We need a fused draw-out air circuit breaker for our low voltage switchgear: three poles, 800 A, 600 V, 60 Hz. Customers feed motors and busways from stiff supplies, so it has to be safe where 200 kA is available, with class L fuses that ride on the breaker and can be changed once it's out. One blown fuse mustn't leave a motor running on two phases. There is no control supply in these compartments. One person has to close it by hand, with no more than 100 N on the grip, and it must close equally fast whoever does it. It must trip on overload by itself, even while closing.

It goes into our existing section, 559 mm wide. The rails are 430 mm apart inside, with 12.7 mm slots. The stabs are 12.7 mm thick on 127 mm centres, 29 and 202 mm above the slots' centreline, with the upper row set 169 mm behind the lower. The compartment has two fixed 16 mm pins, 58.5 mm above the same line, to pull against over the last 100 mm or so, and an earth bar low on the right. Our crank has a 3/8 inch square socket. Keep it within 900 mm deep, 600 mm high and 110 kg. The section has its own door and stab shutters, so the breaker can be open-framed. It must pass 2,200 V.

It needs a test position, clear of the stabs, where it can be tried. Nobody may rack it while it's closed, close it between positions, or set it off once it's fully withdrawn. We expect 1,000 a year. It's a mid-priced industrial product: cost matters, but after safety.

## Design

**What the section dictates**

The 127 mm stab pitch sets the poles. I use copper bars 76 mm wide and 10 or 12 mm thick, which leave 127 - 76 = 51 mm between neighbours. At 800 A the thinner ones carry 800 / 760 = 1.1 A/mm² in full section, so the bars are easy. The narrow places are the sliding and rocking contacts, and there I allow at most 3.5 A/mm².

The fuses decide the layout. A class L fuse of this rating is 219 mm long with a 63.5 mm barrel. It can't lie across the breaker at a 127 mm pitch. In front of the contacts it would push the mechanism forward: fingers to handle already take about 760 mm, and another 219 makes 980, over the 900 allowed. Upright behind the frame it would fit, but the upper stabs stand 169 mm behind the lower ones, so a bar would still have to run back that far. Lying fore and aft, with its bolts 166 mm apart, the fuse spans that setback itself. So the fuses lie behind the back plate, in free air. A beam of glass-polyester laminate carries their rear ends, and the poles' upper studs carry the front ones.

In front of the plate, each pole has its contacts with an arc chute round and above them, the top of the cap at 507 mm. The mechanism stands in front of the centre pole.

**Closing at one speed, by hand**

Closing takes about 25 J in about 50 ms, which is 500 W. A hand pushing 100 N would have to move at 5 m/s, so direct closing is out. With no supply, a motor is out too. Springs must store the energy.

Two nested springs are compressed 50 mm by a crank of 25 mm throw. Their force rises from 375 to 1,260 N, so they hold (375 + 1,260) / 2 x 0.05 = 41 J. The crank torque peaks near 23 N m. One 120° stroke of the handle would have to turn the crank through 180°: 23 x 180/120 = 34 N m, or about 155 N at 220 mm. That fails the brief. A ratchet of 15° pitch divides the work into four strokes. Its carrier swings 51° for the handle's 120°, which brings the effort to 23 x 51/120 = 10 N m, about 45 N. The rod's uneven ratio and friction may raise that to 60 N. A sprag bearing holds the springs between strokes, and a prop holds them once they are past dead centre.

A cam straightens a toggle that turns the main shaft 50°. The toggle's far end is anchored on a latch, and the latch rests on a half-moon cut in the trip shaft. Turn that shaft and the toggle folds, whatever the cam is doing, so the breaker trips even during closing. A rigid link from cam to shaft would have fewer pieces, but couldn't let go halfway. What closing leaves over goes into a bought shock absorber rated for 58 J, more than the springs' whole 41 J.

Cam, rollers, pawl, latch and prop are case-hardened 16MnCr5. The camshaft is 22 mm hexagon in 42CrMo4 and the main shaft 22 mm square in C45, so the levers need no keys.

**Contacts and arc**

Each pole has four main fingers and one arcing finger. A main spring gives 61 N open; 3 mm of wipe at the tip adds 38 N, and the lever makes that about 110 N at the tip. The arcing tip has 8 mm of wipe, so it touches first and parts last. The fingers rock on a clamped copper-chromium pivot, which avoids braids: 400 A leaves by each end through 126 mm², or 3.2 A/mm². An eccentric in each coupler sets that pole's wipe. The moving arm swings about 21°, and the mains open by about 53 mm.

The arc climbs a runner into eleven steel plates between ceramic walls. The cap turns the gas to the sides, away from the operator.

At the stabs, four sprung fingers per stud have waists of 11.6 x 5 mm: 800 / 232 = 3.4 A/mm².

**Tripping without a supply**

A 1,600-turn sensor on each lower stud gives 0.5 A at 800 A. That powers the trip unit and charges its capacitors. The capacitors only have to cancel a magnet's hold, and a spring does the work: at the end of its stroke it still pushes 28 N at 18 mm from the trip shaft, 0.5 N m, where the shaft needs about 0.28. Opening the breaker pushes the plunger back onto its magnet.

For a blown fuse I could use strikers, but I can't count on every replacement fuse having one. The voltage across an open fuse comes with any make, so each fuse feeds its own small magnet. About 50 V releases a sprung rod, whose cone trips all poles and holds them tripped until its knob is pushed.

**Racking and its locks**

I allow 80 N m on the racking shaft. A hand lever at 100 N would be 0.8 m long, too long for a 559 mm section. An M20 screw with a bronze nut moves 52 mm in 52 / 2.5 = 21 turns. It turns two slotted cams through 70°, and they draw the breaker 104 mm on the compartment's pins. The screw is self-locking.

A shutter covers the screw. It opens only with the trip button pushed in, and keeps it in. A cam on the racking shaft holds the trip shaft turned between racked out, test and connected. When racked out, a bar stands before the prop, so the springs can't be let go.

**How the pieces are made at 1,000 a year**

- The back plate and side frames are drawn from 3 mm DC01 and welded into a U. Mechanism plates, links and brackets are laser-cut, and bent where they need it, without tools of their own.
- Pieces used in tens repay dies: 24 disconnect fingers, 33 splitter plates and 10 stop-arm leaves per breaker.
- The pole base, side barriers and couplers are compression-moulded BMC with draft. The base's M6 screws pass 7 mm holes, which take up shrinkage.
- Contact blocks, hinge posts and contact heads are forged copper, milled where they seat.
- The centre crank and the handle are investment castings; pins, posts and collars are turned.
- Bearings, shock absorber, rectifiers, wiring plugs and fasteners are bought.

**Order of assembly**

Weld and paint the frame. Build the three poles on their base and screw it in, then fit the sensor wiring while the front is open. Close the mechanism plates over camshaft, toggle and trip shaft, bolt them to four posts on the base, and pin the couplers. The racking shaft goes in from the left and its stub from the right. Front plate, handle and trip unit follow, then barriers and chutes. Last come the beam, rear bars, lockout wiring and fuses.

**Check against the brief**

The model doesn't have the two changes asked for below yet; both hold up its release.

- Width: met, 460 mm over the rail pins' heads. The handle's swing reaches 246 mm to one side, where the section has 279. That leaves the usual 25 and 8 for the section's walls and the play in the rails, to be checked in the section. A handle 20 mm longer would leave 13 mm, which can crush a finger. Between the rails the widest points are the pins' shoulders, 428 mm in 430.
- Depth and height: met, 793 mm, and about 520 mm with the seal's loop, or 536 mm with the handle at the top of its stroke.
- Mass: 95 kg estimated against 110; to be weighed.
- Handle effort: 45 to 60 N estimated against 100; to be tested.
- Rails, stabs, pins, crank: met. The rail pins are 12.4 mm in 12.7 mm slots. Above their line the studs' fingers stand at 126 - 97 = 29 and 299 - 97 = 202 mm, the upper row 226 - 57 = 169 mm further back. The cams' slots are 16.6 mm wide for the 16 mm pins, and the screw's square is 9.5 mm.
- Earth bar: a brass shoe on the right front leg wipes it; its reach is to be tested in the section.
- Fuse change: met, two M12 bolts free each fuse.
- Safety at the lockout plug: missed, it can be parted while it's live.
- Test position: met, the fingers stand about 50 mm short of home and reach only 37 mm past their studs, so they are off the stabs.
- Racking and closing locks: all are in the model, but not yet shown to hold with play and wear. Between positions the cam must still turn the trip shaft past the 17.5° at which the latch lets go. That has to be worked out through the link, then tested with worn parts.
- 800 A: the temperature rise at the joints and contacts is to be tested; I estimate a loss of 330 W.
- 200 kA: to be tested. The fuse necks total 4 mm² of silver, and I estimate a cut-off near 74 kA.
- 2,200 V: to be tested. The main bars come closest to the frame at the outer studs, 10 mm from the back plate's window.
- Tripping and closing speed: to be tested.
- One blown fuse: missed, with less than about 50 V across it the breaker stays closed. Opening above that is to be tested.
- Cost: not costed; that has to be done before release, for 1,000 a year.

I accept some weak spots, but the second and the last must go. The springs store only one closing. A blown fuse with less than about 50 V across it won't trip the breaker. A lightly loaded motor can hold it that low and keep running on two phases, so a fuse monitor fed from the incoming phases must release the magnets instead. It must respond below the lowest voltage that a running motor leaves across the fuse, which has to be measured. Its supply, its place and its wiring have to be worked out too. The closing springs pass their neighbours by little more than 1 mm with all play taken up. The cam roller may see 5 kN on a bearing good for 6.8. The lockout plug is live at 600 V even with the poles open, so it may be parted only with the breaker racked out. It needs a screwed cover whose screws can't be reached until then. Its shape round the plug and the loom's bend has to be worked out, and so has a place for the screws that the section hides while the breaker is in.

design.py (build123d, millimetres) builds the pieces and their assembly, and ends with product, the parts list, where each made piece names the folder of its shop programs. Its other words: bodies: what moves as one, the first standing still; joins: how the copies of a body hold; joints: a tree, each at 0 in the pose drawn; after: joints that move first; holds_by: the pair that keeps a setting, or hand, or load; stops: copies that meet at the end of a range; loops: pins that close a linkage; couples: gears, screws, belts and cables; followers: pushed along until they touch; springs: their two ends; cables: drawn only; order: each copy with the way it comes from, and how far; show: about six seconds of the product at work; yearly: how many are made in a year; spec: the ratings, loads, sizes and flows of such a product; tools: tool points with their payload; harnesses: wires and cables with their ends, holds and runs, cut to length; fills: oil, gas, sand, potting or vacuum in a vessel, not drawn. Part 1 of 10:

FILE: design.py
"""Three-pole fused draw-out air circuit breaker, 800 A, 600 V, hand-charged.

The back plate's rear face is y = 0: fuses and disconnects lie toward -y, the mechanism toward +y.
Left and right are the operator's, who faces the handle: left is +x. 
Points of the mechanism are (y, z); its angles run from +y toward +z."""
import math

from build123d import *


# Frame
PITCH = 127
POLES, GAPS, SIDES = (-PITCH, 0, PITCH), (-PITCH / 2, PITCH / 2), (1, -1)
HALF_W, PLATE_H, RIM, SHEET, PLATE_R, DRAW_R = 207, 472, 22, 3, 32, 9
WINDOW_X, WINDOW_Z, HEAD_X, SHOULDER_Z = 175, (62, 436), 194, (430, 446)
SIDE_FRONT, SIDE_TOP, SIDE_SILL, SIDE_FOOT, SIDE_FLANGE_X = 398, 330, 173, 41, 185
RAIL_PIN, RAIL_PIN_D, RAIL_PIN_HEX, RAIL_PIN_SHANK = (61, 97), 12.4, 22, 19
ANCHOR_PIN, PIN_NECK = (377, 305), 0.6  # a grooved pin's neck is that share of its size
HOOK_NECK, HOOK_GROOVE = 4.8, 4.4  # both hooks of the opening spring lie on the floor of such a groove
FRONT_PIN, FRONT_PIN_HEX, FRONT_PIN_SHANK, RAIL_X = (327, RAIL_PIN[1]), 24, 13, 214
BRACKET_X, BRACKET_BOLT_X, BRACKET_BOLT_Z = 213, 191, (418, 240)
BEAM_Y, BEAM_Z, BEAM_BOLT_X, BEAM_BOLT_Z = (-160, -135), (272, 356), 196, (285, 341)
LEG_T, LEG_W, LEG_Z, FOOT_SCREWS = 5, 48, (71, 236), [(FRONT_PIN[0] - s * 16, 78) for s in SIDES]
LEG_X, LEG_STUDS = HALF_W - SHEET - LEG_T, [(FRONT_PIN[0], z) for z in (188, 222)]
FRAME_EARTH, MECH_EARTH = (145, 116), (212, 134)
WELD_NUT_HOLE = 7  # takes the collar of a DIN 929 M5 weld nut
DRAFT, PLAY = 0.6, 0.2
EDGE_BREAK = 0.3  # brushed onto the cut edges of the plates that are too long to tumble
RUN, PRESS, TIGHT = 0.08, 0.05, 0.03  # in a reamed hole: off a shaft that runs, onto one that is pressed in, off the hole for a dowel

# Pole base
WEB_Y, BASE_X, BASE_Z, BASE_REAR = (3, 11), 180, (30, 445), -20
BASE_HOLE = 7  # ISO 273 coarse for M6: room for the moulding's shrinkage
ROOT_R, GUIDE_TOP, GROOVE_Y, GROOVE_Z, COLLAR_X = 2, 442.5, 30, 370, (52, 172.5)  # a collar ends so far from its pole, and at most so far from the middle
BASE_SCREWS = [(-36, 44), (84, 44), *((s * 186, z) for s in SIDES for z in (150, 375))]
GUIDE_Y, WALL_Y, BOSS_Y, INSERT_D, INSERT_LONG = 72, 150, 24, 12, 15
UPPER_POST, LOWER_POST, POST_D = (255, 355), (195, 165), 16  # front ends

# Conductors and fuses
BAR_W, BAR_T, LINK_BAR_T = 76, 12, 10
UPPER_Z, LINE_Z, LOWER_Z = 290, 299, 126  # middles of the three bars of a pole
UPPER_Y, LOWER_Y, LINE_END, CONNECTOR_END, RISER_END = (-128, 37), (-57, 104), -226, -293, -22
STUD_TOP, FUSE_SEAT, SEAT_DROP, RISER_BOLT_Y, TAP_Y = UPPER_Z + BAR_T / 2, 402, 55.5, -68, -119
FUSE_Y, FUSE_D, FUSE_BORE, FUSE_BODY, FUSE_LONG, FUSE_GAP = -152.5, 63.5, 57, 95, 219, 69
BLADE_W, BLADE_T, BLADE_R, BLADE_SLOTS, FUSE_BOLTS, SPARE_BOLTS, FILL_HOLE = 51, 9.5, 1.5, (146, 171), 166, 241, 19  # class L blades, their slots' ends, and bolt spacings
FUSE_Z = FUSE_SEAT + BLADE_T / 2
ELEMENTS, ELEMENT_T, BLADE_SEAT, FUSE_PIN_Y, FUSE_PINS = (-18, -9, 0, 8), 0.2, 5, 39, (225, 315)
ELEMENT_W, NECKS, NECK_W, NECK_ROWS = 31, 5, 1, range(-24, 25, 12)
FUSE_FACE = FUSE_BODY / 2 - 1
SAND_LITRES = 0.175  # all the room between the bells: vibrated and topped up until it stands in the filling holes
LINE_BOLT_X, LINE_BOLT_Z, NUT_POCKET = 19.5, 332, (21, 9.5)
CLUSTER_IN, CLUSTER_OFF, CLUSTER_SPRING = 21, 21, 28
FINGER_T, FINGER_W, FINGER_WAIST, FINGER_HEEL_W, FINGER_X, FINGER_HEEL, FINGER_BACK, FINGER_NOSE, FINGER_SLOPES = 5, 14, 11.6, 17, 10, 13, 14.5, -39, (20, 15, 35)
STUD_PLATE_SCREWS = [(s * 38, z) for s in SIDES for z in (97, 173)]

# Contacts
BLOCK_Y, BLOCK_Z, BLOCK_TOP, BLOCK_X = 49, 340, 394, 30
BLOCK_BOLTS, STUD_BOLTS = [(s * 15, 366) for s in SIDES], [(s * 18, 23) for s in SIDES]
FINGER_PIN, MAIN_X, MAIN_Z, ARC_Z, ARC_SPRING_Z = (61, 384), (-19.8, -9.4, 9.4, 19.8), 356, 418, 408
PIVOT_D, FINGER_BOSS, MAIN_SPRING_Z, HEEL_POCKET_Y = 12.7, 10, MAIN_Z - 4, 31
CONTACT_Y, MAIN_WIPE, ARC_WIPE, TIP_T, TIP_H, TIP_CROWN, POCKET_Y, RUNNER_Y = 66, 3, 8, 2, 12, 25, 15, 37
HINGE, ARM_PIN, ARM_X, ARM_T, HEAD_BOLTS = (90, 200), 90, 13, 8, ((2, 140), (4, 172))
HINGE_BOLT_Y, HINGE_BOLT_Z, PAD_X, HORN_X = (70, 92), 176, 26, 4
EAR_X, EAR_Y, EAR_FOOT, EAR_SLIT, PINCH_Y, PIVOT_SLIP = (25.2, 34), (40, 78), 374, 1, 71.5, 0.05
PINCH_SCREWS = [(s * sum(EAR_X) / 2, PINCH_Y) for s in SIDES]
SENSOR_Y, SENSOR_RIM, SENSOR_WALL = (11, 57.8), 20, 2
TERMINAL_BOX, TERMINAL_X, TERMINAL_Z, TERMINAL_D, TERMINAL_LONG, TERMINAL_PROUD = (16, 24, -46), 7.5, -37, 7, 10, 1  # from the sensor's axis and open side
COUPLER, COUPLER_X, COUPLER_HOOD, COUPLER_SHOULDER = 100, 27, (11, 14), 28.5  # the blades clear the shoulder while the poles swing on into the buffers
ECCENTRIC, ECCENTRIC_D, ECCENTRIC_HEX, ECCENTRIC_HEAD = 1, 14, 17, 5

# Arc chutes
CHUTE_X, CHUTE_ROOM, CHUTE_Y, CHUTE_Z, CHUTE_HEEL = 40, 31, (55, 222), (335, 497), 46
CHUTE_BOLTS, CAP_TOP, CAP_FOOT, CAP_T, CAP_RIBS = ((65, 490), (210, 490)), 505, 477, 2, (99, 139, 179)
CAP_SKIRT, CAP_R, LINER_T, FIRED = 53, 6, 1, 1  # as fired, a chute strays 1%: what fits it has that much room in 100
CAP_EAR = CHUTE_X + FIRED + CAP_T  # a soft washer under each ear takes up the room
SPLITTERS, SPLITTER_T, SPLITTER_Z = range(78, 199, 12), 2, (412, 488)
CLAMP_Z, CLAMP_SEAT, CLAMP_NOSE, CLAMP_SLOT, CLAMP_TRAVEL = 390, 233, 209, 219, 5  # the shortest chute takes 1.8 of the travel
SIDE_BARRIER_X, BARRIER_SCREWS = 173, ((191.5, 95), (191.5, 195))

# Mechanism frame and front
MECH_X, MECH_T, MECH_TOP, MECH_FOOT = 45, 5, 500, (60, 106)
MECH_OUT = MECH_X + MECH_T
TOP_BAR, SPLIT_PIN_X, LIFT_BOSS, STAY, SPACERS, SPACER_NECK = (350, 479), 66, (298, 457), (259, 451), ((252, 316), (238, 176)), 7.5
FRONT_Y, FRONT_X, FRONT_Z = (403, 405), 97, (200, 467)
FRONT_BOLTS, COVER_SCREW_X, COVER_SCREW_Z = [(s * 61, 453) for s in SIDES], 62, (240, 420)
COVER_X, COVER_TOP, COVER_Y, COVER_T = 72, 436, 432, 3
BEZEL_Y, RACK_WINDOW = COVER_Y + 10, (-38, 40, 104, 157, 19)
COVER_TOE = (397, 412)  # level with the back plate's foot, and in front of the third reset knob
HANDLE_Z, HANDLE_Y, HANDLE_LONG, HANDLE_SWING, HANDLE_PIN_Y = 400, (COVER_Y + 1, 500), 245, 120, 450
DISC_Y, DISC_D, DISC_PIN, DISC_STOP, STOP_D, PAD_Y = (384, 390), 72, (24, 70), (25, 130), 10, (395, 400)  # pins: radius, angle from +x toward +z
DISC_SQUARE, SWIVEL_W, SWIVEL_T, SWIVEL_DROP, ROD_D = 12, 24, 10, 18, 8
PAD_SCREWS = [(s * 34, HANDLE_Z + z) for s in SIDES for z in (-40, 24)]
BUTTON_X, BUTTON_Z, BUTTON_D, BUTTON_FLANGE, BUTTON_TIP, BUTTON_TRAVEL = 40, 273, 20, 28, 389, 10
FLAG_X, FLAG_T, FLAG_R, FLAG_ARC, FLAG_ARM, FLAG_WINDOW = -31, 2.4, 82, (-14, 46), (32, 110), (-31, -19, 316, 336)
CHARGE_X, CHARGE_WINDOW, CHARGE_SWING = (-24, -22), (-20, -10, 257, 267), 18

# Main shaft, toggle and latch
MAIN, MAIN_SQUARE, MAIN_CORNER, MAIN_X_END, MAIN_SWING, JOURNAL_D, END_PLAY = (235, 250), 22, 1, 177, 50, 36, 0.8
CRANK_R, CRANK_ANGLE, DRIVE_R, DRIVE_ANGLE, CRANK_X, CRANK_T, CRANK_BACK, CRANK_HUB, GATE_PAD = 50, 105, 45, 40, 21, 4, 28, 40, (10, 7, 27)
BUFFER_R, BUFFER_ANGLE, BUFFER_D, WEIGHT_PINS, LEAF_T, LEAVES, OPENING_X = 47.5, 240, 25, ((45, 0), (48, 42)), 4, 5, 190
RUBBER_BORE, RUBBER_D, BUFFER_SHOULDER, TOE_R, TOE_REACH = 16, 36, 20, 12, 27
DRIVE_LINK, GUIDE_LINK, LINK_BOW, LINK_T, CAM_T, LATCH_T, ROLLER_D = 74, 67, 11, 4, 10, 12, 20
GUIDE_LINK_X, DRIVE_LINK_X, NEEDLES, NEEDLE_RUN = 6.3, 10.6, (10, 14, 12), 0.02  # an HK 1012 needle bearing: bore, outside, width; and its journal, f6
LATCH, LATCH_ARM, LATCH_TAIL, LATCH_HORN, RESET_X = (315, 301), 46, 70.6, (32, 85), -14
LATCH_CLIPS, BLOCKER_X = (-MECH_OUT - PLAY / 2, PLAY / 2 - MECH_X), 1.5 - MECH_X
LATCH_SPARE, TAIL_LAND, TAIL_RAMP = 1, 1, 35  # reset, the tail stands 1.2 above the half moon
TAIL_STOP = (39, 13)  # along and across the tail: the horn clears the stop while the poles swing on into the buffers
TRIP, TRIP_X, TRIP_SWING, PADDLE_T, TRIP_SEAT_D = (386, 295), (-160, 149), 26, 8, 20.99  # lets go at 17.5 degrees with 0.28 N m; seats for two 6801 bearings, M7

# Camshaft, closing spring and charging ratchet
CAM, CAM_HEX, HEX_CORNER, CAM_FLATS, HEX_X, BEARING_X, HOUSING_D = (322, 198), 22, 0.6, 16, 30, 47, 48
CAM_SCREWS, RATCHET_SCREWS = [(30, a) for a in (110, 270)], ((0, 19.5), (0, -19.5))  # hold the blanks while their edges are milled
CAM_HIGH, CAM_RISE, CAM_EDGE, CAM_SPARE = 46.9, (2, 165), 357, 0.5  # closing takes 25 J of the springs' 41
CAM_SLOPES = (CAM_RISE[0], 0), (35, 1), (55, 1), (85, 0.35), (120, 0.2), (CAM_RISE[1], 0)  # angle, and share of the steepest slope, which changes evenly between them
BACKSTOP, BACKSTOP_X, BACKSTOP_FLANGE, BACKSTOP_PINS = (20, 47, 14), 52, 70, (30, (0, 180))  # bore, outside, width; pins: radius, angles
STRIKER_T, STRIKER_HUB, STRIKER_THROW, STRIKER_NOSE, DAMPER_ANGLE = 15, 16.5, 20, 11, 125
ROCKER_T, ROCKER_PIVOT, ROCKER_HUMP, HUMP_R = 10, (40, -42), 32.5, 8  # from the camshaft, along and across the damper
DAMPER_D, DAMPER_PITCH, DAMPER_LONG, DAMPER_STROKE, DAMPER_LUG, LUG_W, LUG_HIGH = 20, 1.5, 73, 15, (60, 85), 35, 40
SPRING_X, THROW, THROW_ANGLE, THROW_D = 78, 25, 77, 12
RIB_T, RIB_SPAN, RIB_LONG, RIB_RAMP = 4, 24.5, 150, 15
HANGER_T, TONGUE_W, UPPER_SEAT, LOWER_SEAT, PUSHER_T, PUSHER_PIN = 5, 23, 22, 60, 3, 36
TEETH, RATCHET_R, RATCHET_T, PAWL_TIP, BLANK_TEETH, LAST_TOOTH = 24, (28, 34), 8, 30.8, 3, 53  # the pawl swings 51 degrees: 5 past dead centre, 2 short of the prop
PAWL_R, DRIVE_PAWL, PAWL_LEAD, PAWL_SEAT, SMALL_SPRING = 48, 140, 42, (15, 18.5), 14
SEAT_LONG, SEAT_FLAT, SEAT_PIN, STUD_SEAT = 9, 8.4, 4.5, 10
CARRIER_X, CARRIER_T, CARRIER_ANGLE, BALL_OUT, ROD_THREAD, ROD_ENGAGED = HEX_X + PLAY, 6, 25, 10, 22, 13
BALL_D, BALL_W, EYE_D, EYE_W, EYE_LONG, EYE_THREAD = 15.9, 12, 24, 9, 36, 16  # an M8 rod end, ISO 12240-4 series K
PEG_R, PLATE_PEG = 33, 110  # the handle spring's two pegs
PROP, PROP_R, PROP_SPRING, TRIP_SPRING, TOE_RAKE = (360, 240), 36, (8, 19), (-3, -15), 2
PROP_ROLLER, PROP_ROLLER_LONG, PROP_FRONT = 16, 12.4, 18
BLOCKER, BLOCKER_T, BLOCKER_W, FLAG_SWING = (44, -20), 5, 7, 28  # with the contacts shut, the blocker ends there, behind the prop's horn

# Racking
RACK, RACK_D, RACK_SQUARE, RACK_SEAT, RACK_ANGLE, RACK_SWING, RACK_CAM_X, RACK_CAM_T = (222, 87), 20, 16, 25, 153, 70, 208.5, 5
RACK_SLOT, RACK_FLOOR, RACK_JAWS = 16.6, 60, (108, 123)  # for the compartment's 16 pin, which stands 68.5 above the shaft
RACK_CRANK_X, RACK_CRANK_T, RACK_HUB_D, RACK_HUB_LONG, RACK_HUB_PIN, TRUNNION_D = 28, 6, 28, 18, 12, 14  # each crank, from the screw outward
STUB_X, SLEEVE_LONG, KEEPER_T, KEEPER_HUB, TEST_SWING = -105, 48, 10, 18, 30  # in the test position the fingers are 50 short of home
POSITION_R, POSITION_FLANK, FOLLOWER_D, INTERLOCK_PIN = (43, 50), 10, 6, (13.5, 157)
BAR_CRANK, BAR_STUD, BAR_TRAVEL, BAR_HOOK_Z = (33, 110), (352, 144), 39, 188
SCREW_X, SCREW_Z, SCREW_PITCH, NUT_TRAVEL, NUT_LONG, NUT_SLOT = 26, 124, 2.5, 52, 48, 22
THRUST_Y, BLOCK_T, BLOCK_BOLT_Z, SCREW_STUD = RACK[0] + (NUT_TRAVEL + NUT_LONG) / 2, 15, (97, 140), (352, SCREW_Z)
BLOCK_PIN_Z, SCREW_SHORT = (108, 122), 5  # the screw ends so far behind the shutter
SHUTTER, SHUTTER_Y, SHUTTER_T, SHUTTER_SWING, SHUTTER_STOP = (SCREW_X, 215), COVER_Y - COVER_T - BUTTON_TRAVEL + PLAY, 6, 14, 34

# Trip unit, actuator and open-fuse lockout
UNIT_X, UNIT_Y, UNIT_Z, SUPPORT_Y, SUPPORT_X = (116, 204), (345, 396), (335, 505), (323, 326), (204, 207)
UNIT_MOUNTS, UNIT_STUDS, SUPPORT_SCREWS = ((140, 486), (176, 486), (158, 385)), ((158, 480), (158, 358)), ((191.5, 255), (191.5, 300))
CHANNEL_Y, GROMMET, GROMMET_LONG = (329, 330.5), (8, 12, 18), 9  # the grommet's bore, neck and rims
UNIT_SCREWS = [(x, z) for x in (UNIT_X[0] + 8, UNIT_X[1] - 8) for z in (UNIT_Z[0] + 8, UNIT_Z[1] - 8)]
UNIT, UNIT_WALL, FACE_T, UNIT_COVER, UNIT_WINDOW, UNIT_POST_D = (sum(UNIT_X) / 2, sum(UNIT_Z) / 2), 1.5, 1.5, 10, (145, 179, 372, 384), 5.5
WINDOW_RIM, WINDOW_SUNK = 2, 2
BOARD_Y, BOARD_T, BOARD, BOARD_HOLES = 375, 1.6, (74, 144), [(u, v) for u in (-31, 31) for v in (-45, 45)]  # about the unit's middle, as the operator sees it
DIALS, DIAL_SWING, TICKS, TICK, POT_SHAFT, POT_FLAT = (51, 21, -9, -39), 280, 8, (7.5, 11, 0.3), 25, 4.5
PAD_PITCH, PADS_V, PLUG, PLUG_SLOT, SOCKET_ENDS = 4.8, -67, (169, 361), (23.4, 10.8), (-16, 8)  # a socket's mouth and back, from its panel
ACTUATOR, ACTUATOR_STROKE, ACTUATOR_SCREW, CAN_D, CAN_BORE, CAN_LONG, CAN_FLOOR = (127, 313), 8, 11, 40, 35, 46, 8
PLUNGER_D, MAGNET_T, BOBBIN_LONG, BOBBIN_FLANGE, SPRING_SEATS, LEAD_HOLE, CAP_SEAT, CAP_END, GATE_FLAT = 20, 2, 20, 1.3, (4, 25), 16, 36, 5, 16.8
RESET_PIVOT, RESET_LEVER_X, RESET_NOSE, NOSE_R, SUPPORT_EDGE = (310, 275), ACTUATOR[0] + 3 + PLAY, (306, ACTUATOR[1]), 5.5, 107
OVERTRAVEL, OVERTRAVEL_SPRING, RESET_COLLAR, ROD_TAIL_D, ROD_TAIL_CLIP = 3, 20, (16, 2.5), 4, 3.2
CRADLE_X, CRADLE_Y, CRADLE_EAR, CRADLE_TOP, SUNK_D = 34, (258, 306), 319, 151, 9
TRAY_X, TRAY_Y, TRAY_Z, TRAY_T, ROD_GUIDE_Y = (45, 197), (260, 373), (9, 54), 2, 360.5  # its floor stays above the back plate's foot
LOCK_X, LOCK, LOCK_SWING, KNOB_Z, KNOB_TRAVEL, KNOB_D, KNOB_Y, KNOB_SEAT, KNOB_DISH = (75, 123, 171), (314, 37), 4, 30, 12.5, 13, (376.5, 384.5), 6, (15, 0.6)
CORE_W, CORE_T, CORE_Z, CORE_BACK, CORE_SCREWS, RESIDUAL_GAP, LOCK_BOBBIN = 16, 6, 67, 249, (272, 294), 0.2, 40
RECTIFIER, RECTIFIER_AT, WRAP_T, WRAP_OVER, RESISTOR = (19, 10, 3.5), (CORE_BACK + 22, CORE_Z - 16), 1, 4, (5, 16)  # the rectifier lies under its coil
YOKE_X, YOKE_BACK, YOKE_TONGUE, WEIGHT, WEIGHT_D, WEIGHT_AXLE = 15, -8, 10.5, (26, 11), 8, 2  # points from the lockout's shaft
CATCH, CATCH_W, ROD_SHANK, ROD_HEAD, ROD_CONE, CONE_SLOPE, CONE_RIM = (17.5, 1.2), 3, 6, (15, 12), (21, 34), 30, 0.8  # the catch holds the head by 0.8
TAIL_D, TAIL_THREAD, TAIL_PILOT, ROD_SPRING, KNOB_BORE = 4, 8, 21, 37, 5
BAIL_T, BAIL_Z, BAIL_EDGE, BAIL_FRONT, BAIL_EYE, BAIL_NOSE, BAIL_TIP = 2, 24, 8, 25, (0, 52), 38.5, (33, -3)
WIRE_X, WIRE_EYE, WIRE_D, WIRE_LEG, WIRE_THREAD, STRAP_FOOT, STRAP_W, STRAP_X, BUSH_SEAT = 145, (12.5, -2), 4, 7, 20, 54, 14, 24, 6.5

# Wiring. A tie point is its place on the face that carries it, and the angle at which the loom runs through it
TIE_OFF, TIE_BRIDGE, TIE_HIGH, TIE_FOOT, TIE_HOLE, TIE_TUNNEL, TIE_SLOT, TIE_SLOT_PITCH = 9.5, 5, 6, 1, 14, (5.5, 3), (4, 7), 11
TOP_TIES, FOOT_TIE_Z, LINE_TAP_ANGLE = (((-36, -142), 0), ((GAPS[1], -142), 0), ((163, -143), 55)), 284, 45  # on the fuse beam; the line taps lean away from the hot barrels
BRACKET_TIES = ((-108, 268), 40), ((-84, 376), 55), ((-30, 432), 40)
LOOM_CLIP_EYE, LOOM_CLIP_D, LOOM_CLIP_W, LOOM_CLIP_T = (18, 7), (9, 14), 15, 1.6
COUPLING_NUT, LEG_CLIP_ANGLE = 30, 100  # one clip stands on a long nut of the left bracket, the other on the left leg's lower stud
SUPPORT_TIE, APRON_X, APRON_TIE = (253, 352), 181, (162.5, 302)
LOCKOUT_TIES, SENSOR_TIES = (((305, 255), 230), ((200, 208), 215), ((162, 105), 265)), (((208, 180), 20), ((356, 252), 85))  # inside the left side frame
SENSOR_CLIP_Y, BOND_CLIP_Y, POST_CLIP_WALL, UNIT_EARTH = 135, 150, 1.5, (345, 300)
LOCK_SOCKET, LOCK_SLOT, SOCKET_TAB, TAIL_TIE, TAIL_TAB = (147, 215, 33), (19.6, 14.2), (26, 49), (104, 233, 43), (16, 47)  # the tabs' widths and tops let the magnets slide in past them
COIL_LEAD_Y, RECTIFIER_PITCH, WINDING_TAIL, ACTUATOR_PLUG = 292, 5, (7, 2.7), (APRON_TIE[0], 332, 266)

# Coil springs: wire, outside diameter, active coils, free length
COILS = {
    "Cluster spring": (3.5, 20, 4, 32),  # 340 N
    "Main spring": (1.5, 8, 17, 45.5),  # 61 N open; shut, 110 N at the tip
    "Heel spring": (1.4, 7.5, 8, 25),  # 108 N on the pivot
    "Arcing spring": (2, 14, 4, 25),  # shut, 138 N at the tip
    "Opening spring": (3.5, 24, 28, 133),  # 190 N open, 415 N closed
    "Reset spring": (2, 15, 18, 62),  # 1.7 N m on the latch as its ramp turns the half moon, which takes 0.8
    "Outer closing spring": (6.5, 50, 20, 248),  # 250 N discharged, 800 N charged
    "Inner closing spring": (4.5, 35, 22, 244),  # wound the other hand; 125 N discharged, 460 N charged; the two give 41 J
    "Return spring": (0.7, 7, 6, 17),  # 5 N
    "Trip spring": (0.5, 6.5, 8, 24),  # 3 N at rest, 4.5 N as the latch lets go
    "Actuator spring": (1.2, 9, 11, 36),  # 61 N held, 28 N fired
    "Overtravel spring": (1.2, 9, 11, 36),  # 53 N with the collar on its shoulder, 65 N with the breaker open
    "Rod spring": (1, 8.6, 27, 84),  # 40 N in; 32 N as the breaker trips, which takes 22 at a friction of 0.2
}


def polar(centre, radius, angle):
    return centre[0] + radius * math.cos(math.radians(angle)), centre[1] + radius * math.sin(math.radians(angle))


def heading(a, b):
    return math.degrees(math.atan2(b[1] - a[1], b[0] - a[0]))


def knee(a, from_a, b, from_b, side):
    """Where two links from a and b meet: left of the line from a to b if side is 1."""
    span = math.dist(a, b)
    return polar(a, from_a, heading(a, b) + side * math.degrees(math.acos((from_a**2 + span**2 - from_b**2) / (2 * from_a * span))))


def carried(pivot, angle, point):
    """A point of a lever that stands at that angle on its pivot."""
    return polar(pivot, math.hypot(*point), angle + heading((0, 0), point))


def rocked(tip_z, wipe):
    """How far a contact finger turns from closed, where its tip stands upright, until the tip has come forward by the wipe."""
    u, v = CONTACT_Y - FINGER_PIN[0], tip_z - FINGER_PIN[1]
    return math.copysign(math.degrees(math.asin((u + wipe) / math.hypot(u, v)) - math.asin(u / math.hypot(u, v))), -v)


def hooked(spring, a, neck_a, b, neck_b):
    """The ends of a pulling spring whose loops lie round the necks of two pins."""
    wire = COILS[spring][0]
    return polar(a, (neck_a + wire) / 2, heading(b, a)), polar(b, (neck_b + wire) / 2, heading(a, b))


# The linkage, worked out from the sizes above
O = (0, 0)
CRANK_PIN = polar(MAIN, CRANK_R, CRANK_ANGLE)
COUPLER_PIN = knee(HINGE, ARM_PIN, CRANK_PIN, COUPLER, 1)
ARM_EYE = polar(O, ARM_PIN, heading(HINGE, knee(HINGE, ARM_PIN, polar(MAIN, CRANK_R, CRANK_ANGLE + MAIN_SWING), COUPLER, 1)))
ARM_SWING = heading(O, ARM_EYE) - heading(HINGE, COUPLER_PIN)
MAIN_ROCK, ARC_ROCK, TIP_SEAT = rocked(MAIN_Z, MAIN_WIPE), rocked(ARC_Z, ARC_WIPE), CONTACT_Y - TIP_T - FINGER_PIN[0]
DRIVE_PIN, BUFFER = polar(MAIN, DRIVE_R, DRIVE_ANGLE), polar(MAIN, BUFFER_R, BUFFER_ANGLE)
CLOSED_KNEE = knee(CAM, CAM_HIGH + ROLLER_D / 2, polar(MAIN, DRIVE_R, DRIVE_ANGLE + MAIN_SWING), DRIVE_LINK, 1)
SEATED_PIN = knee(LATCH, LATCH_ARM, CLOSED_KNEE, GUIDE_LINK, 1)
LATCH_PIN = polar(LATCH, LATCH_ARM, heading(LATCH, SEATED_PIN) + LATCH_SPARE)
LATCH_STOP = carried(LATCH, LATCH_SPARE, TAIL_STOP)
KNEE = knee(DRIVE_PIN, DRIVE_LINK, LATCH_PIN, GUIDE_LINK, -1)
CAM_LOW, CAM_START = math.dist(CAM, KNEE) - ROLLER_D / 2 - CAM_SPARE, heading(CAM, KNEE)
THROW_PIN = polar(CAM, THROW, THROW_ANGLE)
SPRING_ANGLE = heading(THROW_PIN, TOP_BAR)
CLOSING_ENDS = polar(TOP_BAR, -UPPER_SEAT, SPRING_ANGLE), polar(THROW_PIN, LOWER_SEAT, SPRING_ANGLE)
RESET_PEG, FLAG_PEG = polar(LATCH, *LATCH_HORN), polar(LATCH, *FLAG_ARM)
OPENING_ENDS = hooked("Opening spring", CRANK_PIN, HOOK_NECK, ANCHOR_PIN, HOOK_NECK)
RESET_ENDS = hooked("Reset spring", SPACERS[0], SPACER_NECK, RESET_PEG, 6 * PIN_NECK)
DISC_STUD, CARRIER_STUD = polar((0, HANDLE_Z), *DISC_PIN), polar(CAM, PAWL_R, CARRIER_ANGLE)
SWIVEL, ROD_BALL = Vector(DISC_STUD[0], DISC_Y[0] - PLAY - SWIVEL_T / 2, DISC_STUD[1]), Vector(CARRIER_X - BALL_OUT, *CARRIER_STUD)
SWIVEL_UP = Vector(SWIVEL.X - ROD_BALL.X, 0, SWIVEL.Z - ROD_BALL.Z).normalized()
ROD_EYE, ROD_PIN_WAY = SWIVEL - SWIVEL_UP * SWIVEL_DROP, Vector(0, 1, 0).cross(SWIVEL_UP)
NUT_Y = RACK[0] - NUT_TRAVEL / 2
NUT_ANGLE = heading(RACK, (NUT_Y, SCREW_Z))
WIRE_TOP, WIRE_FOOT = (TRIP[0] + WIRE_EYE[0], TRIP[1] + WIRE_EYE[1]), (LOCK[0] + BAIL_EYE[0], LOCK[1] + BAIL_EYE[1])
TRIP_PINS = (BUTTON_X, ACTUATOR[0], TRIP_X[0] + 9)
RESET_PIN, WEIGHT_PIN = ((MAIN[0] + y, MAIN[1] + z) for y, z in WEIGHT_PINS)
NOSE, COLLAR_FACE = (RESET_NOSE[0] - RESET_PIVOT[0], RESET_NOSE[1] - RESET_PIVOT[1]), RESET_NOSE[0] - NOSE_R
OVERTRAVEL_SEATS = COLLAR_FACE - RESET_COLLAR[1], COLLAR_FACE - RESET_COLLAR[1] - OVERTRAVEL_SPRING
HALF_MOON = heading(LATCH, TRIP) + TRIP_SWING
ROCKER_STUD, LINK_PIN, BAR_PIN = carried(CAM, DAMPER_ANGLE, ROCKER_PIVOT), polar(TRIP, *INTERLOCK_PIN), polar(RACK, *BAR_CRANK)
FOLLOWER = polar(RACK, POSITION_R[0] + FOLLOWER_D / 2 + PLAY, 90)
CUT, KEEP = Mode.SUBTRACT, Mode.INTERSECT

# Torsion springs about x: wire, mean radius, pitch, the angle at which the coil begins, its wrap, both legs, preload in degrees
TO_PEG = math.degrees(math.acos(17.3 / PEG_R))
TO_FLOOR = (LOCK[1] - TRAY_Z[0] - TRAY_T + polar(O, BAIL_EDGE, -40)[1]) / math.cos(math.radians(40))
TORSIONS = {
    "Handle spring": (1.6, 15, 1.8, CARRIER_ANGLE + TO_PEG, 3 * 360 + PLATE_PEG - CARRIER_ANGLE - 2 * TO_PEG, (32, 32), 60),  # 0.2 N m at rest
    "Bail spring": (0.8, BAIL_EDGE - 0.4, 0.9, -40, 6 * 360 + 40, (TO_FLOOR, BAIL_Z + 4), 90),  # 0.02 N m
}


def cam_radius(angle):
    """Never so steep that the roller lifts the latch off the half moon; it eases off so slowly that the poles aren't flung past shut, and then is level."""
    def risen(to):
        spans = ((min(max(to, a0), a1) - a0, s0, (s1 - s0) / (a1 - a0)) for (a0, s0), (a1, s1) in zip(CAM_SLOPES, CAM_SLOPES[1:]))
        return sum(run * (slope + change * run / 2) for run, slope, change in spans)

    return CAM_LOW + (CAM_HIGH - CAM_LOW) * risen(angle) / risen(CAM_RISE[1])


# ---------------------------------------------------------------- sketches and features
def outline(*corners):
    """A face through corners (u, v) or (u, v, radius)."""
    points, runs, edges = [Vector(c[0], c[1]) for c in corners], [], []
    for k, (corner, at) in enumerate(zip(corners, points)):
        if len(corner) > 2 and corner[2]:
            back, on = (points[k - 1] - at).normalized(), (points[(k + 1) % len(points)] - at).normalized()
            half = math.radians(back.get_angle(on)) / 2
            reach, crown = corner[2] / math.tan(half), corner[2] / math.sin(half) - corner[2]
            runs.append((at + back * reach, at + (back + on).normalized() * crown, at + on * reach))
        else:
            runs.append((at,))
    if sum(a.cross(b).Z for a, b in zip(points, points[1:] + points[:1])) < 0:
        runs = [run[::-1] for run in runs[::-1]]
    for run, following in zip(runs, runs[1:] + runs[:1]):
        if len(run) == 3:
            edges.append(Edge.make_three_point_arc(*run))
        if (following[0] - run[-1]).length > 1e-6:
            edges.append(Edge.make_line(run[-1], following[0]))
    return Face(Wire(edges))


def symmetric(*half):
    return outline(*half, *((-corner[0], *corner[1:]) for corner in half[::-1]))


def flipped(side):
    """The other side of an outline that is symmetric about u."""
    return [(u, -v, *radius) for u, v, *radius in side[::-1]]


def rect(u0, u1, v0, v1, radius=0):
    return outline((u0, v0, radius), (u1, v0, radius), (u1, v1, radius), (u0, v1, radius))


def centred(size, out=0, radius=0):
    """A rectangle about the origin, and so much more all round."""
    u, v = (side / 2 + out for side in size)
    return rect(-u, u, -v, v, radius)


def disc(d, centre=O):
    return Face(Wire.make_circle(d / 2, Plane(origin=centre)))


def discs(d, centres):
    return [disc(d, centre) for centre in centres]


def flats(across, sides, angle=0, radius=0):
    return outline(*((*polar(O, across / 2 / math.cos(math.pi / sides), angle + 360 * k / sides), radius) for k in range(sides)))


def double_d(d, across):
    return (disc(d) & rect(-d, d, -across / 2, across / 2)).face()


def lever(a, radius_a, b, radius_b):
    """Two round ends and their tangents."""
    way, flare = heading(a, b), math.degrees(math.acos((radius_a - radius_b) / math.dist(a, b)))
    tail, tip = [polar(a, radius_a, way + t) for t in (flare, 180, -flare)], [polar(b, radius_b, way + t) for t in (-flare, 0, flare)]
    return Face(Wire([Edge.make_three_point_arc(*tail), Edge.make_line(tail[2], tip[0]), Edge.make_three_point_arc(*tip), Edge.make_line(tip[2], tail[0])]))


def band(inner, outer, start, end):
    """Part of a ring about the origin."""
    out, back = [polar(O, outer, a) for a in (start, (start + end) / 2, end)], [polar(O, inner, a) for a in (end, (start + end) / 2, start)]
    return Face(Wire([Edge.make_three_point_arc(*out), Edge.make_line(out[2], back[0]), Edge.make_three_point_arc(*back), Edge.make_line(back[2], out[0])]))


def bent(thickness, radius, *path):
    """The section of a sheet or bar that is bent along its middle line, with that inside radius."""
    ways, left, right = [heading(a, b) for a, b in zip(path, path[1:])], [], []
    for point, before, after in zip(path, ways[:1] + ways, ways + ways[-1:]):
        turn = (after - before + 180) % 360 - 180
        reach = thickness / 2 / math.cos(math.radians(turn / 2))
        for side, corners in ((1, left), (-1, right)):
            corners.append((*polar(point, side * reach, before + turn / 2 + 90), 0 if abs(turn) < 1e-6 else radius + thickness * (turn * side < 0)))
    return outline(*right, *left[::-1])


def along_x(x0, x1, *sketches, mode=Mode.ADD, draft=0):
    """Extrudes sketches in (y, z) from x0 to x1."""
    return extrude([Plane.YZ.offset(x0) * s for s in sketches], x1 - x0, taper=draft, mode=mode)


def along_y(y0, y1, *sketches, mode=Mode.ADD, draft=0):
    """Extrudes sketches in (x, z) from y0 to y1."""
    return extrude([Plane.XZ.offset(-y0) * s for s in sketches], y0 - y1, taper=draft, mode=mode)


def along_z(z0, z1, *sketches, mode=Mode.ADD, draft=0):
    """Extrudes sketches in (x, y) from z0 to z1."""
    return extrude([Plane.XY.offset(z0) * s for s in sketches], z1 - z0, taper=draft, mode=mode)


def spun(*corners, axis=Axis.Z, mode=Mode.ADD):
    """Revolves a profile of (radius, place along the axis[, corner radius])."""
    plane = Plane.XZ if axis == Axis.Z else Plane.XY if axis == Axis.Y else Plane.ZX
    return revolve(plane * outline(*corners), axis, mode=mode)


def turned(start, *steps, bore=0, lead=0.4, axis=Axis.Z):
    """A stepped round: each step is (diameter, where it ends); both ends, and each press seat, have a lead-in."""
    profile, at, sizes = [], start, [d for d, _ in steps]
    for (d, end), before, after in zip(steps, sizes[:1] + sizes, sizes[1:] + sizes[-1:]):
        profile += [(d / 2, at + 0.5 * (0 < d - before < 0.5)), (d / 2, end - 0.5 * (0 < d - after < 0.5))]
        at = end
    first, last = profile[0][0], profile[-1][0]
    if lead:
        profile = [(first - lead, start), (first, start + lead), *profile[1:-1], (last, at - lead), (last - lead, at)]
    return spun((bore / 2, start), *profile, (bore / 2, at), axis=axis)


def inside_corners(piece):
    """The edges along x at which two faces meet in a hollow."""
    def filled(edge):
        return sum(piece.is_inside(edge.center() + Vector(0, *polar(O, 0.2, 15 * k + 4))) for k in range(24))

    return [edge for edge in piece.edges().filter_by(Axis.X) if filled(edge) > 13]


def cut_edges(sheet):
    """The edges at which a sheet's two sides end."""
    meeting = {}
    for face in sheet.faces():
        for edge in face.edges():
            meeting.setdefault(edge, []).append(face)
    skin, cut = list(sheet.faces().sort_by(SortBy.AREA)[-2:]), []
    for face in skin:
        for edge in face.edges():
            first, second = (f.normal_at(edge @ 0.5) for f in meeting[edge])
            if first.dot(second) > 0.999:
                skin += [f for f in meeting[edge] if f not in skin]
            else:
                cut.append(edge)
    return cut


# ---------------------------------------------------------------- standard parts
HEXAGONS = {3: (5.5, 2, 2.4), 4: (7, 2.8, 3.2), 5: (8, 3.5, 4.7), 6: (10, 4, 5.2), 8: (13, 5.3, 6.8), 10: (16, 6.4, 8.4), 12: (18, 7.5, 10.8)}  # across flats, head, nut
PAN_HEADS = {3: (5.6, 2.4), 4: (8, 3.1), 4.2: (8, 3.5), 5: (9.5, 3.7), 6: (12, 4.6)}
WASHERS = {4: (4.3, 9, 0.8), 5: (5.3, 10, 1), 6: (6.4, 12, 1.6), 8: (8.4, 16, 1.6), 10: (10.5, 20, 2), 12: (13, 24, 2.5)}  # bore, outside, thickness
CONICALS, HINGE_SPRING = {4: (4.3, 9, 1), 6: (6.4, 14, 1.5), 8: (8.4, 18, 2), 10: (10.5, 23, 2.5), 12: (13, 29, 3)}, (10.2, 20, 1.1)  # as tightened; the hinge's give 500 N
LUG_T, TOOTHED_T, LUG_REACH, LUG_AXIS = 0.8, 0.6, 12, 2.6
CLIPS = {3.2: (7, 0.6), 5: (11, 0.7), 6: (12, 0.7), 8: (16, 1), 10: (20, 1.2), 12: (23, 1.3)}


def hexagon(across, z0, z1):
    corner, edge = across / math.sqrt(3) + 0.01, across / 16
    along_z(z0, z1, flats(across, 6))
    spun((0, z0), (across / 2 - 0.01, z0), (corner, z0 + edge), (corner, z1 - edge), (across / 2 - 0.01, z1), (0, z1), mode=KEEP)


def make_bolt(d, length):
    with BuildPart() as part:
        hexagon(HEXAGONS[d][0], 0, HEXAGONS[d][1])
        spun((0, 0), (d / 2, 0), (d / 2, 0.6 - length), (d / 2 - 0.6, -length), (0, -length))
    return part.part


def make_nut(d, collar=0, thin=False):
    across, high = HEXAGONS[d][0], d / 2 if thin else HEXAGONS[d][2]
    with BuildPart() as part:
        hexagon(across, 0, high)
        if collar:
            spun((0, high), (0.47 * across, high), (0.4 * across, high + collar), (0, high + collar))
        along_z(0, high + collar, disc(d), mode=CUT)
    return part.part


def make_coupling_nut():
    with BuildPart() as part:
        hexagon(HEXAGONS[8][0], 0, COUPLING_NUT)
        along_z(0, COUPLING_NUT, disc(8), mode=CUT)
    return part.part


def make_weld_nut():
    with BuildPart() as part:
        along_z(0, 4, flats(10, 6))
        along_z(-0.7, 0, disc(WELD_NUT_HOLE - 0.1))
        along_z(-0.7, 4, disc(5), mode=CUT)
    return part.part


def make_countersunk_screw(d, length):
    with BuildPart() as part:
        spun((0, -length), (d / 2 - 0.4, -length), (d / 2, 0.4 - length), (d / 2, -0.62 * d), (1.12 * d, 0), (0, 0))
        along_z(-0.4 * d, 0, flats(0.625 * d, 6), mode=CUT)
    return part.part


def make_drive_stud(d, length):
    """ISO 8746: grooved, with a round head."""
    with BuildPart() as part:
        spun((0, -length), (d / 2 - 0.4, -length), (d / 2, 0.4 - length), (d / 2, 0), (0.88 * d, 0), (0.88 * d, 0.65 * d, d / 2), (0, 0.65 * d))
    return part.part


def make_screw(d, length):
    head, high = PAN_HEADS[d]
    with BuildPart() as part:
        spun((0, -length), (d / 2 - 0.4, -length), (d / 2, 0.4 - length), (d / 2, 0), (head / 2, 0), (head / 2, 0.45 * high), (0.3 * head, high), (0, high))
        along_z(high / 2, high, rect(-d / 2, d / 2, -d / 10, d / 10), rect(-d / 10, d / 10, -d / 2, d / 2), mode=CUT)
    return part.part


def make_cap_screw(d, length):
    with BuildPart() as part:
        turned(-length, (d, 0), (1.75 * d, d))
        along_z(0.45 * d, d, flats(0.75 * d, 6), mode=CUT)
    return part.part


def make_set_screw(d, length):
    with BuildPart() as part:
        turned(-length, (d, 0), lead=0.6)
        along_z(-0.6 * d, 0, flats(d / 2, 6), mode=CUT)
    return part.part


def make_ring(bore, outside, length):
    with BuildPart() as part:
        turned(0, (outside, length), bore=bore, lead=0)
    return part.part


def make_dowel(d, length):
    with BuildPart() as part:
        turned(0, (d, length), lead=d / 10)
    return part.part


def make_spring_pin(d, length):
    with BuildPart() as part:
        turned(0, (d, length), bore=0.6 * d, lead=d / 10)
        along_z(0, length, rect(0, d, -d / 20, d / 20), mode=CUT)
    return part.part


def make_lug(d):
    """A crimped ring terminal; its barrel lies along +x."""
    with BuildPart() as part:
        along_z(0, LUG_T, lever(O, 0.9 * d, (d + 4, 0), 2))
        along_x(d + 4, d + LUG_REACH, disc(5, (0, LUG_AXIS)))
        along_z(0, LUG_T, disc(1.05 * d), mode=CUT)
    return part.part


def tie_bridge():
    """The section of a bridge that a cable tie passes under."""
    return (symmetric((5, 0), (5, TIE_HIGH, 1.5)) - Pos(0, TIE_FOOT + TIE_TUNNEL[1] / 2) * centred(TIE_TUNNEL)).face()


def tie_screws(ties, hand=-1):
    """A mount's screw stands beside its tie point, to that hand of the loom."""
    return [polar(at, TIE_OFF, angle + 90 * hand) for at, angle in ties]


def tie_slots(at, angle):
    """A slot on each side of a tie point in a sheet: to the loom's right hand, and to its left."""
    return [Pos(polar(at, s * TIE_SLOT_PITCH / 2, angle - 90)) * Rot(0, 0, angle - 90) * centred(TIE_SLOT, radius=1.5) for s in SIDES]

def make_tie_mount():
    """A bridge for a cable tie, beside the hole for its screw; the loom runs over it along y."""
    near, far = TIE_OFF - TIE_BRIDGE / 2, TIE_OFF + TIE_BRIDGE / 2
    with BuildPart() as part:
        along_z(0, TIE_FOOT, outline((-5, -5, 3), (far, -5), (far, 5), (-5, 5, 3)))
        along_x(near, far, tie_bridge())
        along_z(0, TIE_FOOT, disc(5.3), mode=CUT)
    return part.part


def make_post_clip():
    """Grips a post that lies along y; the loom is tied across it, over the bridge."""
    outside = POST_D / 2 + POST_CLIP_WALL
    with BuildPart() as part:
        along_y(-6, 6, band(POST_D / 2, outside, -50, 230))
        along_y(-TIE_BRIDGE / 2, TIE_BRIDGE / 2, Pos(0, POST_D / 2) * tie_bridge())
    return part.part


def make_loom_clip():
    """A cushioned P-clip; the loom runs along y."""
    (bore, outside), half = LOOM_CLIP_D, LOOM_CLIP_W / 2
    with BuildPart() as part:
        along_z(0, LOOM_CLIP_T, outline((-half, -half, 5), (LOOM_CLIP_EYE[0], -half), (LOOM_CLIP_EYE[0], half), (-half, half, 5)))
        along_y(-half, half, disc(outside, LOOM_CLIP_EYE))
        along_y(-half, half, disc(bore, LOOM_CLIP_EYE), mode=CUT)
        along_z(0, LOOM_CLIP_T, disc(WASHERS[8][0]), mode=CUT)
    return part.part


def make_clip(groove):
    outside, thick = CLIPS[groove]
    with BuildPart() as part:
        turned(0, (outside, thick), bore=groove, lead=0)
        along_z(0, thick, rect(0, outside, -0.43 * groove, 0.43 * groove), mode=CUT)
    return part.part


def groove_width(groove):
    return CLIPS[groove][1] + 0.05


def coil(name, length):
    """The room that a spring's coils take; one that pulls ends in two loops."""
    wire, outer, _, free = COILS[name]
    radius = (outer - wire) / 2
    loop = outer - 1.5 * wire if free < length else 0
    with BuildPart() as part:
        turned(loop, (outer, length - loop), bore=outer - 2 * wire, lead=0)
        if loop:
            for end, inward in ((0, 1), (length, -1)):
                foot = end + inward * (loop + wire)
                along_y(-wire / 2, wire / 2, bent(wire, radius - wire / 2, (radius, foot), (radius, end), (-radius, end), (-radius, foot)))
            along_z(0, length, disc(outer), mode=KEEP)
    return part.part


def torsion_tips(name):
    _, radius, pitch, start, wrap, legs, _ = TORSIONS[name]
    return [Vector(pitch * turn / 360, *polar(polar(O, radius, start + turn), reach, start + turn + 90)) for turn, reach in ((0, -legs[0]), (wrap, legs[1]))]


def torsion_spring(name):
    wire, radius, pitch, start, wrap, legs, _ = TORSIONS[name]
    with BuildPart() as part:
        turned(-pitch / 2, (2 * radius + pitch, pitch * (wrap / 360 + 0.5)), bore=2 * radius - pitch, lead=0, axis=Axis.X)
        for tip, leg, angle in zip(torsion_tips(name), legs, (start + 90, start + wrap - 90)):
            extrude(Plane(tip, z_dir=(0, *polar(O, 1, angle))) * disc(wire), leg)
    return part.part


def round_shoulder(part, d, z):
    """Fillets the root of a hardened pin's shoulder."""
    fillet(part.edges().filter_by(GeomType.CIRCLE).sort_by_distance((d / 2, 0, z))[0], 0.6)


def clevis_pin(d, grip, tail=1.5, run=RUN):
    """Head below z = 0; the clip's groove begins at the grip."""
    end = grip + groove_width(d - 2)
    with BuildPart() as part:
        turned(-2.3, (d + 4, -0.3), (d - run, grip), (d - 2, end), (d - run, end + tail))
        round_shoulder(part, d, -0.3)
    return part.part


def clipped_bar(d, x0, x1):
    """A bar through both mechanism plates, with a clip outside each."""
    seat, groove = FRAME_GRIP / 2, groove_width(d - 2)
    turned(x0, (d - RUN, -seat - groove), (d - 2, -seat), (d - RUN, seat), (d - 2, seat + groove), (d - RUN, x1), axis=Axis.X)


def make_grooved_pin(d, length, neck):
    """DIN 1469: driven in by its foot; a spring hooks into its neck."""
    with BuildPart() as part:
        turned(0, (d, neck - d / 5), (PIN_NECK * d, neck + d / 5), (d, length))
    return part.part


def mirrored(piece):
    with BuildPart() as part:
        add(piece)
        mirror(about=Plane.YZ, mode=Mode.REPLACE)
    return part.part


# ---------------------------------------------------------------- frame
def back_plate_body(wall):
    """The drawn pan's outside, or the room inside its wall."""
    rim = symmetric((HALF_W, 0, PLATE_R), (HALF_W, SHOULDER_Z[0], 14), (HEAD_X, SHOULDER_Z[1], 10), (HEAD_X, PLATE_H, 22))
    with BuildPart(mode=Mode.PRIVATE) as body:
        along_y(wall, RIM, Face(rim.outer_wire().offset_2d(-wall)) if wall else rim)
        fillet(body.faces().sort_by(Axis.Y)[0].edges(), DRAW_R - wall)
    return body.part


def make_back_plate(brushed=True):
    outside, inside = back_plate_body(0), back_plate_body(SHEET)
    with BuildPart() as part:
        add(outside)
        add(inside, mode=CUT)
        along_y(0, SHEET, rect(-WINDOW_X, WINDOW_X, *WINDOW_Z, 3), mode=CUT)
        along_y(0, SHEET, *discs(9, [(s * BRACKET_BOLT_X, z) for s in SIDES for z in BRACKET_BOLT_Z]), mode=CUT)
        along_y(0, DRAW_R, *discs(7, [(-175, 452), (0, 452), (175, 452), (-189, 115), (189, 115)]), mode=CUT)  # accessory holes
        along_y(0, DRAW_R, *discs(6, [(-188, 25), (188, 25), (-86, 44), (36, 44), (69, 32), (142, 32), (158, 44)]), mode=CUT)
        if brushed:
            chamfer(cut_edges(part.part), EDGE_BREAK)
        along_y(0, SHEET, *discs(6, BASE_SCREWS), mode=CUT)
    return part.part


def side_frame_body(wall):
    """The drawn frame's outside before it is trimmed, or the room inside its wall."""
    with BuildPart(mode=Mode.PRIVATE) as body:
        along_x(SIDE_FLANGE_X, HALF_W - wall, rect(wall, SIDE_FRONT - wall, SIDE_FOOT + wall, SIDE_TOP - wall, 16 - wall))
        fillet(body.faces().sort_by(Axis.X)[-1].edges(), DRAW_R - wall)
    return body.part


def side_frame(flange_screws, brushed):
    wall, edge = HALF_W - SHEET, SIDE_FOOT + DRAW_R + 1
    outside, inside = side_frame_body(0), side_frame_body(SHEET)
    with BuildPart() as part:
        add(outside)
        add(inside, mode=CUT)
        trim = outline((RIM, edge), (28, edge, 3), (28, SIDE_FOOT - 1), (85, SIDE_FOOT - 1), (85, edge, 3), (106, 55, 10), (139, 55, 10), (160, 62, 10), (RACK[0] + 25, 62, 24), (RACK[0] + 25, 106, 20),
                       (158, 148, 4), (158, SIDE_SILL, 4), (SIDE_FRONT + 1, SIDE_SILL), (SIDE_FRONT + 1, SIDE_TOP + 1), (RIM, SIDE_TOP + 1, 16))
        along_x(SIDE_FLANGE_X, HALF_W, trim, mode=KEEP)
        windows = rect(366, 383, 235, 264, 3), rect(231, 295, 185, 209, 4), rect(135, 168, 286, 304, 3), rect(71, 104, 286, 304, 3), rect(88, 115, 205, 251, 5)
        along_x(wall, HALF_W, *windows, *discs(18, [(191, 308), (163, 237)]), *discs(7, [(367, 197), (51, 197)]), disc(5, (120, 78)), mode=CUT)
        along_x(wall, HALF_W, disc(12.5, RAIL_PIN), disc(10.2, ANCHOR_PIN), mode=CUT)
        if brushed:  # all but the rear end, which is welded to the back plate
            chamfer([e for e in cut_edges(part.part) if e.center().Y > RIM + (16 if e.center().Z > SIDE_TOP - 16 else 0.1)], EDGE_BREAK)
        along_x(wall, HALF_W, disc(RACK_SEAT, RACK), mode=CUT)
        along_z(SIDE_TOP - SHEET, SIDE_TOP, *discs(WELD_NUT_HOLE, flange_screws), mode=CUT)
    return part.part


def make_left_side_frame(brushed=True):
    return side_frame(BARRIER_SCREWS + SUPPORT_SCREWS, brushed)


def make_right_side_frame(brushed=True):
    return mirrored(side_frame(BARRIER_SCREWS, brushed))


def rail_pin(across, shoulder, shank):
    """Runs in the 12.7 slot of the compartment's rail."""
    with BuildPart() as part:
        hexagon(across, 0, shoulder)
        turned(-shank, (12, 3), (RAIL_PIN_D, shoulder + 13), (18, shoulder + 16))
    return part.part


def make_rail_pin():
    return rail_pin(RAIL_PIN_HEX, RAIL_X - HALF_W, RAIL_PIN_SHANK)


def make_front_rail_pin():
    return rail_pin(FRONT_PIN_HEX, RAIL_X - HALF_W + SHEET, FRONT_PIN_SHANK)


def make_anchor_pin():
    """The opening spring's hook lies in its groove."""
    hook = HALF_W - OPENING_X
    with BuildPart() as part:
        turned(-2, (15, 0), (10, SHEET + 7), (8, hook - HOOK_GROOVE / 2), (HOOK_NECK, hook + HOOK_GROOVE / 2), (8, hook + 14))
    return part.part


def make_left_fuse_bracket():
    middle, rear = BRACKET_X - SHEET / 2, BEAM_Y[1]
    with BuildPart() as part:
        along_z(222, 436, bent(SHEET, SHEET, (180, -SHEET / 2), (middle, -SHEET / 2), (middle, rear + SHEET / 2), (183, rear + SHEET / 2)))
        along_x(180, BRACKET_X, outline((0, 436), (-30, 436, 10), (rear + 6, 387), (rear, 387), (rear, 250), (rear + 6, 250), (-50, 222, 10), (0, 222)), mode=KEEP)
        along_x(BRACKET_X - SHEET, BRACKET_X, *discs(16, [(-70, 395), (-70, 246)]), rect(-82, -57, 290, 313, 3), rect(-118, -93, 290, 313, 3), mode=CUT)
        along_y(-SHEET, 0, *discs(9, [(BRACKET_BOLT_X, z) for z in BRACKET_BOLT_Z]), outline((180, 426), (190, 436), (180, 436)), mode=CUT)
        along_y(-SHEET, 0, lever(BASE_SCREWS[3], 4, (170, BASE_SCREWS[3][1]), 4), mode=CUT)  # clears a screw's tip
        along_y(rear, rear + SHEET, *discs(9, [(BEAM_BOLT_X, z) for z in BEAM_BOLT_Z]), mode=CUT)
    return part.part


def make_right_fuse_bracket():
    return mirrored(make_left_fuse_bracket())


def line_holes(x=0):
    """For the two bolts of a line stud and, between them, the screw of the lockout's wire."""
    return *discs(11, [(x + s * LINE_BOLT_X, LINE_BOLT_Z) for s in SIDES]), disc(5.5, (x, LINE_BOLT_Z))


def make_fuse_beam():
    with BuildPart() as part:
        along_y(*BEAM_Y, rect(-BRACKET_X, BRACKET_X, *BEAM_Z))
        along_y(*BEAM_Y, *discs(9, [(s * BEAM_BOLT_X, z) for s in SIDES for z in BEAM_BOLT_Z]), mode=CUT)
        along_y(*BEAM_Y, *(hole for x in POLES for hole in line_holes(x)), mode=CUT)
        along_y(BEAM_Y[0], BEAM_Y[0] + NUT_POCKET[1], *discs(NUT_POCKET[0], [(x + s * LINE_BOLT_X, LINE_BOLT_Z) for x in POLES for s in SIDES]), mode=CUT)  # for the bar joints' own nuts
        along_z(BEAM_Z[1], BEAM_Z[1] - TIE_HOLE, *discs(5, tie_screws(TOP_TIES)), mode=CUT)  # for the tie mounts
        along_y(BEAM_Y[1], BEAM_Y[1] - TIE_HOLE, *discs(5, [(x, FOOT_TIE_Z) for x in GAPS]), mode=CUT)
    return part.part


def make_front_leg():
    with BuildPart() as part:
        along_x(0, LEG_T, rect(FRONT_PIN[0] - LEG_W / 2, FRONT_PIN[0] + LEG_W / 2, *LEG_Z, 2))
        along_x(0, LEG_T, disc(12.5, FRONT_PIN), disc(12, (FRONT_PIN[0], 135)), *discs(9, LEG_STUDS), *discs(5.5, FOOT_SCREWS), mode=CUT)
    return part.part
